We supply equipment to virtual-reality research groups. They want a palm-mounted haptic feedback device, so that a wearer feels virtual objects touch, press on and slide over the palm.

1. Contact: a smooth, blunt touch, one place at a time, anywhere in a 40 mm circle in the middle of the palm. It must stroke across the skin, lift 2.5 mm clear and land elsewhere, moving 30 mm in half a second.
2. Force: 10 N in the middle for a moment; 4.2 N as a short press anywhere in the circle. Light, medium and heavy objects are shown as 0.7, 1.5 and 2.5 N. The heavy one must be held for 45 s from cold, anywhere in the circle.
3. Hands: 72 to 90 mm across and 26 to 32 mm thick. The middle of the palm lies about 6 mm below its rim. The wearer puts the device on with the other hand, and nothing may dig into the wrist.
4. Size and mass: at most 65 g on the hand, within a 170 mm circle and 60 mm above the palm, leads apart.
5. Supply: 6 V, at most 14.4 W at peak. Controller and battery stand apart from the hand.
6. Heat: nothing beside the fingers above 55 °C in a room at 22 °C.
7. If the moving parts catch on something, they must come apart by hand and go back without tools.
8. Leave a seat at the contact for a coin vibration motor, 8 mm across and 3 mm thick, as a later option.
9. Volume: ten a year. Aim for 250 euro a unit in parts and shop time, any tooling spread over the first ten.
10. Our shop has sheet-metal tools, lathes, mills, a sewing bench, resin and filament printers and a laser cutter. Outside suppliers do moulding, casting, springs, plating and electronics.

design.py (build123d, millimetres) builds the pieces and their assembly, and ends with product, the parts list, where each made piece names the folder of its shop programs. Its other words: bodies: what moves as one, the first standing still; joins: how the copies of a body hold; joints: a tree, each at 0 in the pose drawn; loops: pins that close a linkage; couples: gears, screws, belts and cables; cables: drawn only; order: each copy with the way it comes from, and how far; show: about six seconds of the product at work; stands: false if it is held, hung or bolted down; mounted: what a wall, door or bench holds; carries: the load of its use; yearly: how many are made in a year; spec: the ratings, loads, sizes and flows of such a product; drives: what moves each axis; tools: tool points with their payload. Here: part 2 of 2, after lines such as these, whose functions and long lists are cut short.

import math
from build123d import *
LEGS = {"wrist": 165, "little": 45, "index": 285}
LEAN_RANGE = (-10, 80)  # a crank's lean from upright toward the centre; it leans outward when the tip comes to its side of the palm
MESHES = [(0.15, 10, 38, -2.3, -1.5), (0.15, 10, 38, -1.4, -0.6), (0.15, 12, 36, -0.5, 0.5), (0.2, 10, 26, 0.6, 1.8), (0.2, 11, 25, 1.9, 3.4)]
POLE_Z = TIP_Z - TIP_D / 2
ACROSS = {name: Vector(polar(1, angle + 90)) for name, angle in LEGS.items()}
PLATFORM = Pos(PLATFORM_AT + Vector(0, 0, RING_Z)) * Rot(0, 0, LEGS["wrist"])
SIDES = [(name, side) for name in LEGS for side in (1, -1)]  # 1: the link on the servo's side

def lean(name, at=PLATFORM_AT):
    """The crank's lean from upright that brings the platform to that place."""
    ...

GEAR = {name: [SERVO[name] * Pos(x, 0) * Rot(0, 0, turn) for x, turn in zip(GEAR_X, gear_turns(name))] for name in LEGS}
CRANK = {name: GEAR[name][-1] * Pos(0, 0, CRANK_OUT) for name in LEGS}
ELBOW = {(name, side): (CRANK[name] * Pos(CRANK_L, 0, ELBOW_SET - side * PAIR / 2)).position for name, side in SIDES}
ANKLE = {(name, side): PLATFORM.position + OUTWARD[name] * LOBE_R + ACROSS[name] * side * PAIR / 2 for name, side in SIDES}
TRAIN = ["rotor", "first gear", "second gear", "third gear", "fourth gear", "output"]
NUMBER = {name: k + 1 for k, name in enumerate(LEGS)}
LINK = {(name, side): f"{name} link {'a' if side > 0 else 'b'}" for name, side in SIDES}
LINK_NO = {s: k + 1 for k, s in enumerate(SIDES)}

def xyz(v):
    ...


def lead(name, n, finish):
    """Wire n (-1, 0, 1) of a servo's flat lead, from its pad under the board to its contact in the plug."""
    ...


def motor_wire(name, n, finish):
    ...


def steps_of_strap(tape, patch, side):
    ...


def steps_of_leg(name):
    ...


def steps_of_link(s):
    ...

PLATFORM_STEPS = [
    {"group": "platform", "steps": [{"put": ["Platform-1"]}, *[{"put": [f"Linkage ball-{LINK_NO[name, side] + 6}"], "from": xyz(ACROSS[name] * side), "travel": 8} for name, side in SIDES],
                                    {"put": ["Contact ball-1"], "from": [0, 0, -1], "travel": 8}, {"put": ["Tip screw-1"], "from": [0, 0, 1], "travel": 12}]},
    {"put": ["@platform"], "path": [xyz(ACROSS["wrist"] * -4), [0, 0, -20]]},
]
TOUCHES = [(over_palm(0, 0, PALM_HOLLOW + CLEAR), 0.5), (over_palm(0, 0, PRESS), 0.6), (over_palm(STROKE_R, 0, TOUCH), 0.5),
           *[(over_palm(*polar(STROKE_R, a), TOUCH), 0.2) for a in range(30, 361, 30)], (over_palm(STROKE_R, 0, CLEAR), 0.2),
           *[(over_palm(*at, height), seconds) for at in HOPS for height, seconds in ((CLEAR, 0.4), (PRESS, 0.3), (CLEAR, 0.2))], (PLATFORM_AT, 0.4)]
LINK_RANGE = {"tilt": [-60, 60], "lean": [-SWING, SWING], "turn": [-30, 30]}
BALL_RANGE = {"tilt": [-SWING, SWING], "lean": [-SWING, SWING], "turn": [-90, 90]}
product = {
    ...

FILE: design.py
    "joins": [
        ["Outer strap-1", "Ring-1", "sew"], ["Inner strap-1", "Ring-1", "sew"],  # each tape is sewn to itself round its loop's bar
        ["Hook patch-1", "Outer strap-1", "sew"], ["Pile patch-1", "Inner strap-1", "sew"],  # the two patches grip each other anywhere along the pile
        *[[f"Horn-{k}", f"Crank-{k}", "press"] for k in NUMBER.values()],
        *[[f"Rod-{k}", f"Socket-{k + end}", "glue"] for k in LINK_NO.values() for end in (0, 6)],
        *[[f"Socket-{k + end}", f"Linkage ball-{k + end}", "snap"] for k in LINK_NO.values() for end in (0, 6)],  # snapped on, a socket still swivels
    ],
    # The cranks' ranges are the controller's; as on any delta it also limits the three together, and divides each move into short steps. It keeps
    # - the tip inside a stored outline of 22 cm2 (a centred circle of 46 mm; 16 cm2 for presses over 2.5 mm, where the ring stops the sockets), and the swing within SWING;
    # - the tip no more than 6 mm into the skin, where the sockets still stand over 1 mm above it;
    # - the sum of the three leans over 40 degrees, well short of the dead point near 0, where the links would lie level.
    # The linkage has no stops of its own: forced past its free swing, a link unsnaps before a crank or gear breaks
    "joints": [
        *[{"name": name, "type": "hinge", "on": "frame", "moves": f"{name} crank", "at": xyz(CRANK[name].position), "axis": xyz(-ACROSS[name]),
           "range": [round(end - lean(name)) for end in LEAN_RANGE]} for name in LEGS],
        *[{"name": f"{name} {gear}", "type": "hinge", "on": "frame", "moves": f"{name} {gear}", "at": xyz(GEAR[name][n].position), "axis": xyz(-ACROSS[name])}
          for name in LEGS for n, gear in enumerate(TRAIN[:-1])],
        *[{"name": f"{LINK[s]} elbow", "type": "ball", "on": f"{s[0]} crank", "moves": LINK[s], "at": xyz(ELBOW[s]), "axis": xyz((ANKLE[s] - ELBOW[s]).normalized()), "range": LINK_RANGE} for s in SIDES],
        {"name": "platform", "type": "ball", "on": LINK[SIDES[0]], "moves": "platform", "at": xyz(ANKLE[SIDES[0]]), "axis": xyz(ACROSS["wrist"]), "range": BALL_RANGE},
    ],
    "loops": [{"between": [LINK[s], "platform"], "type": "ball", "at": xyz(ANKLE[s]), "axis": xyz(ACROSS[s[0]])} for s in SIDES[1:]],
    "couples": [{"follows": f"{name} {TRAIN[n]}", "drive": name if n == len(MESHES) - 1 else f"{name} {TRAIN[n + 1]}", "ratio": -MESHES[n][2] / MESHES[n][1],
                 "between": [f"Servo {TRAIN[n]}-{k}", f"Servo {TRAIN[n + 1]}-{k}"]} for name, k in NUMBER.items() for n in reversed(range(len(MESHES)))],
    "drives": [{"joint": name, "by": [f"Servo gear cover-{k}", f"Servo output-{k}"], "rated": 0.078, "peak": 0.157, "speed": 857, "brake": False} for name, k in NUMBER.items()],
    "tools": [{"on": "Contact ball-1", "at": xyz(PLATFORM.position + Vector(0, 0, POLE_Z)), "payload_kg": 0.25}],
    # Supply: one rail, 6 V at 3 A, from the controller, which stands apart with the battery, its fuse and the stop switch for all three drives
    # The controller measures each plug's current: over 0.4 A (the rated torque) for 2 s it lifts the tip, and cuts that plug if the current stays
    # It does the same when a current, smoothed with a time constant of 100 s, passes 0.14 A: that keeps the servos under 50 C, for their holders and the skin
    # Each servo: plug and lead bring the pulse (yellow), 6 V (red) and ground (brown), 0.8 A at stall, to its own board.
    # There the control chip reads the potentiometer through its three legs, and the H bridge drives the motor through two wires.
    # There are no brakes or other sensors, and no cable crosses a joint.
    "cables": [
        *[lead(name, n, finish) for name in LEGS for n, finish in ((1, "#e0c020 plastic"), (0, "#a02018 plastic"), (-1, "#2a1c16 plastic"))],
        *[motor_wire(name, n, finish) for name in LEGS for n, finish in ((1, "#c02030 plastic"), (-1, "black plastic"))],
    ],
    "order": [
        {"put": ["Ring-1"]},
        *steps_of_strap("Inner", "Pile", -1), *steps_of_strap("Outer", "Hook", 1),
        *[step for name in LEGS for step in steps_of_leg(name)],
        *steps_of_link(SIDES[0]), *PLATFORM_STEPS, *[step for s in SIDES[1:] for step in steps_of_link(s)],
    ],
    "show": [{"move": {name: round(lean(name, at) - lean(name), 1) for name in LEGS}, "seconds": seconds, "steady": seconds < 0.3} for at, seconds in TOUCHES],
    "carries": [{"on": ["Contact ball-1"], "newtons": 4.2, "way": [0, 0, 1]}],  # a short press anywhere in the work area
    "stands": False,
    "mounted": ["Ring-1"],  # it is strapped to a hand, not bolted down
    "spec": {"grams": 55, "volts": 6, "watts": 14.4, "loads": [{"on": "Contact ball-1", "newtons": 10, "way": [0, 0, 1]}]},
}
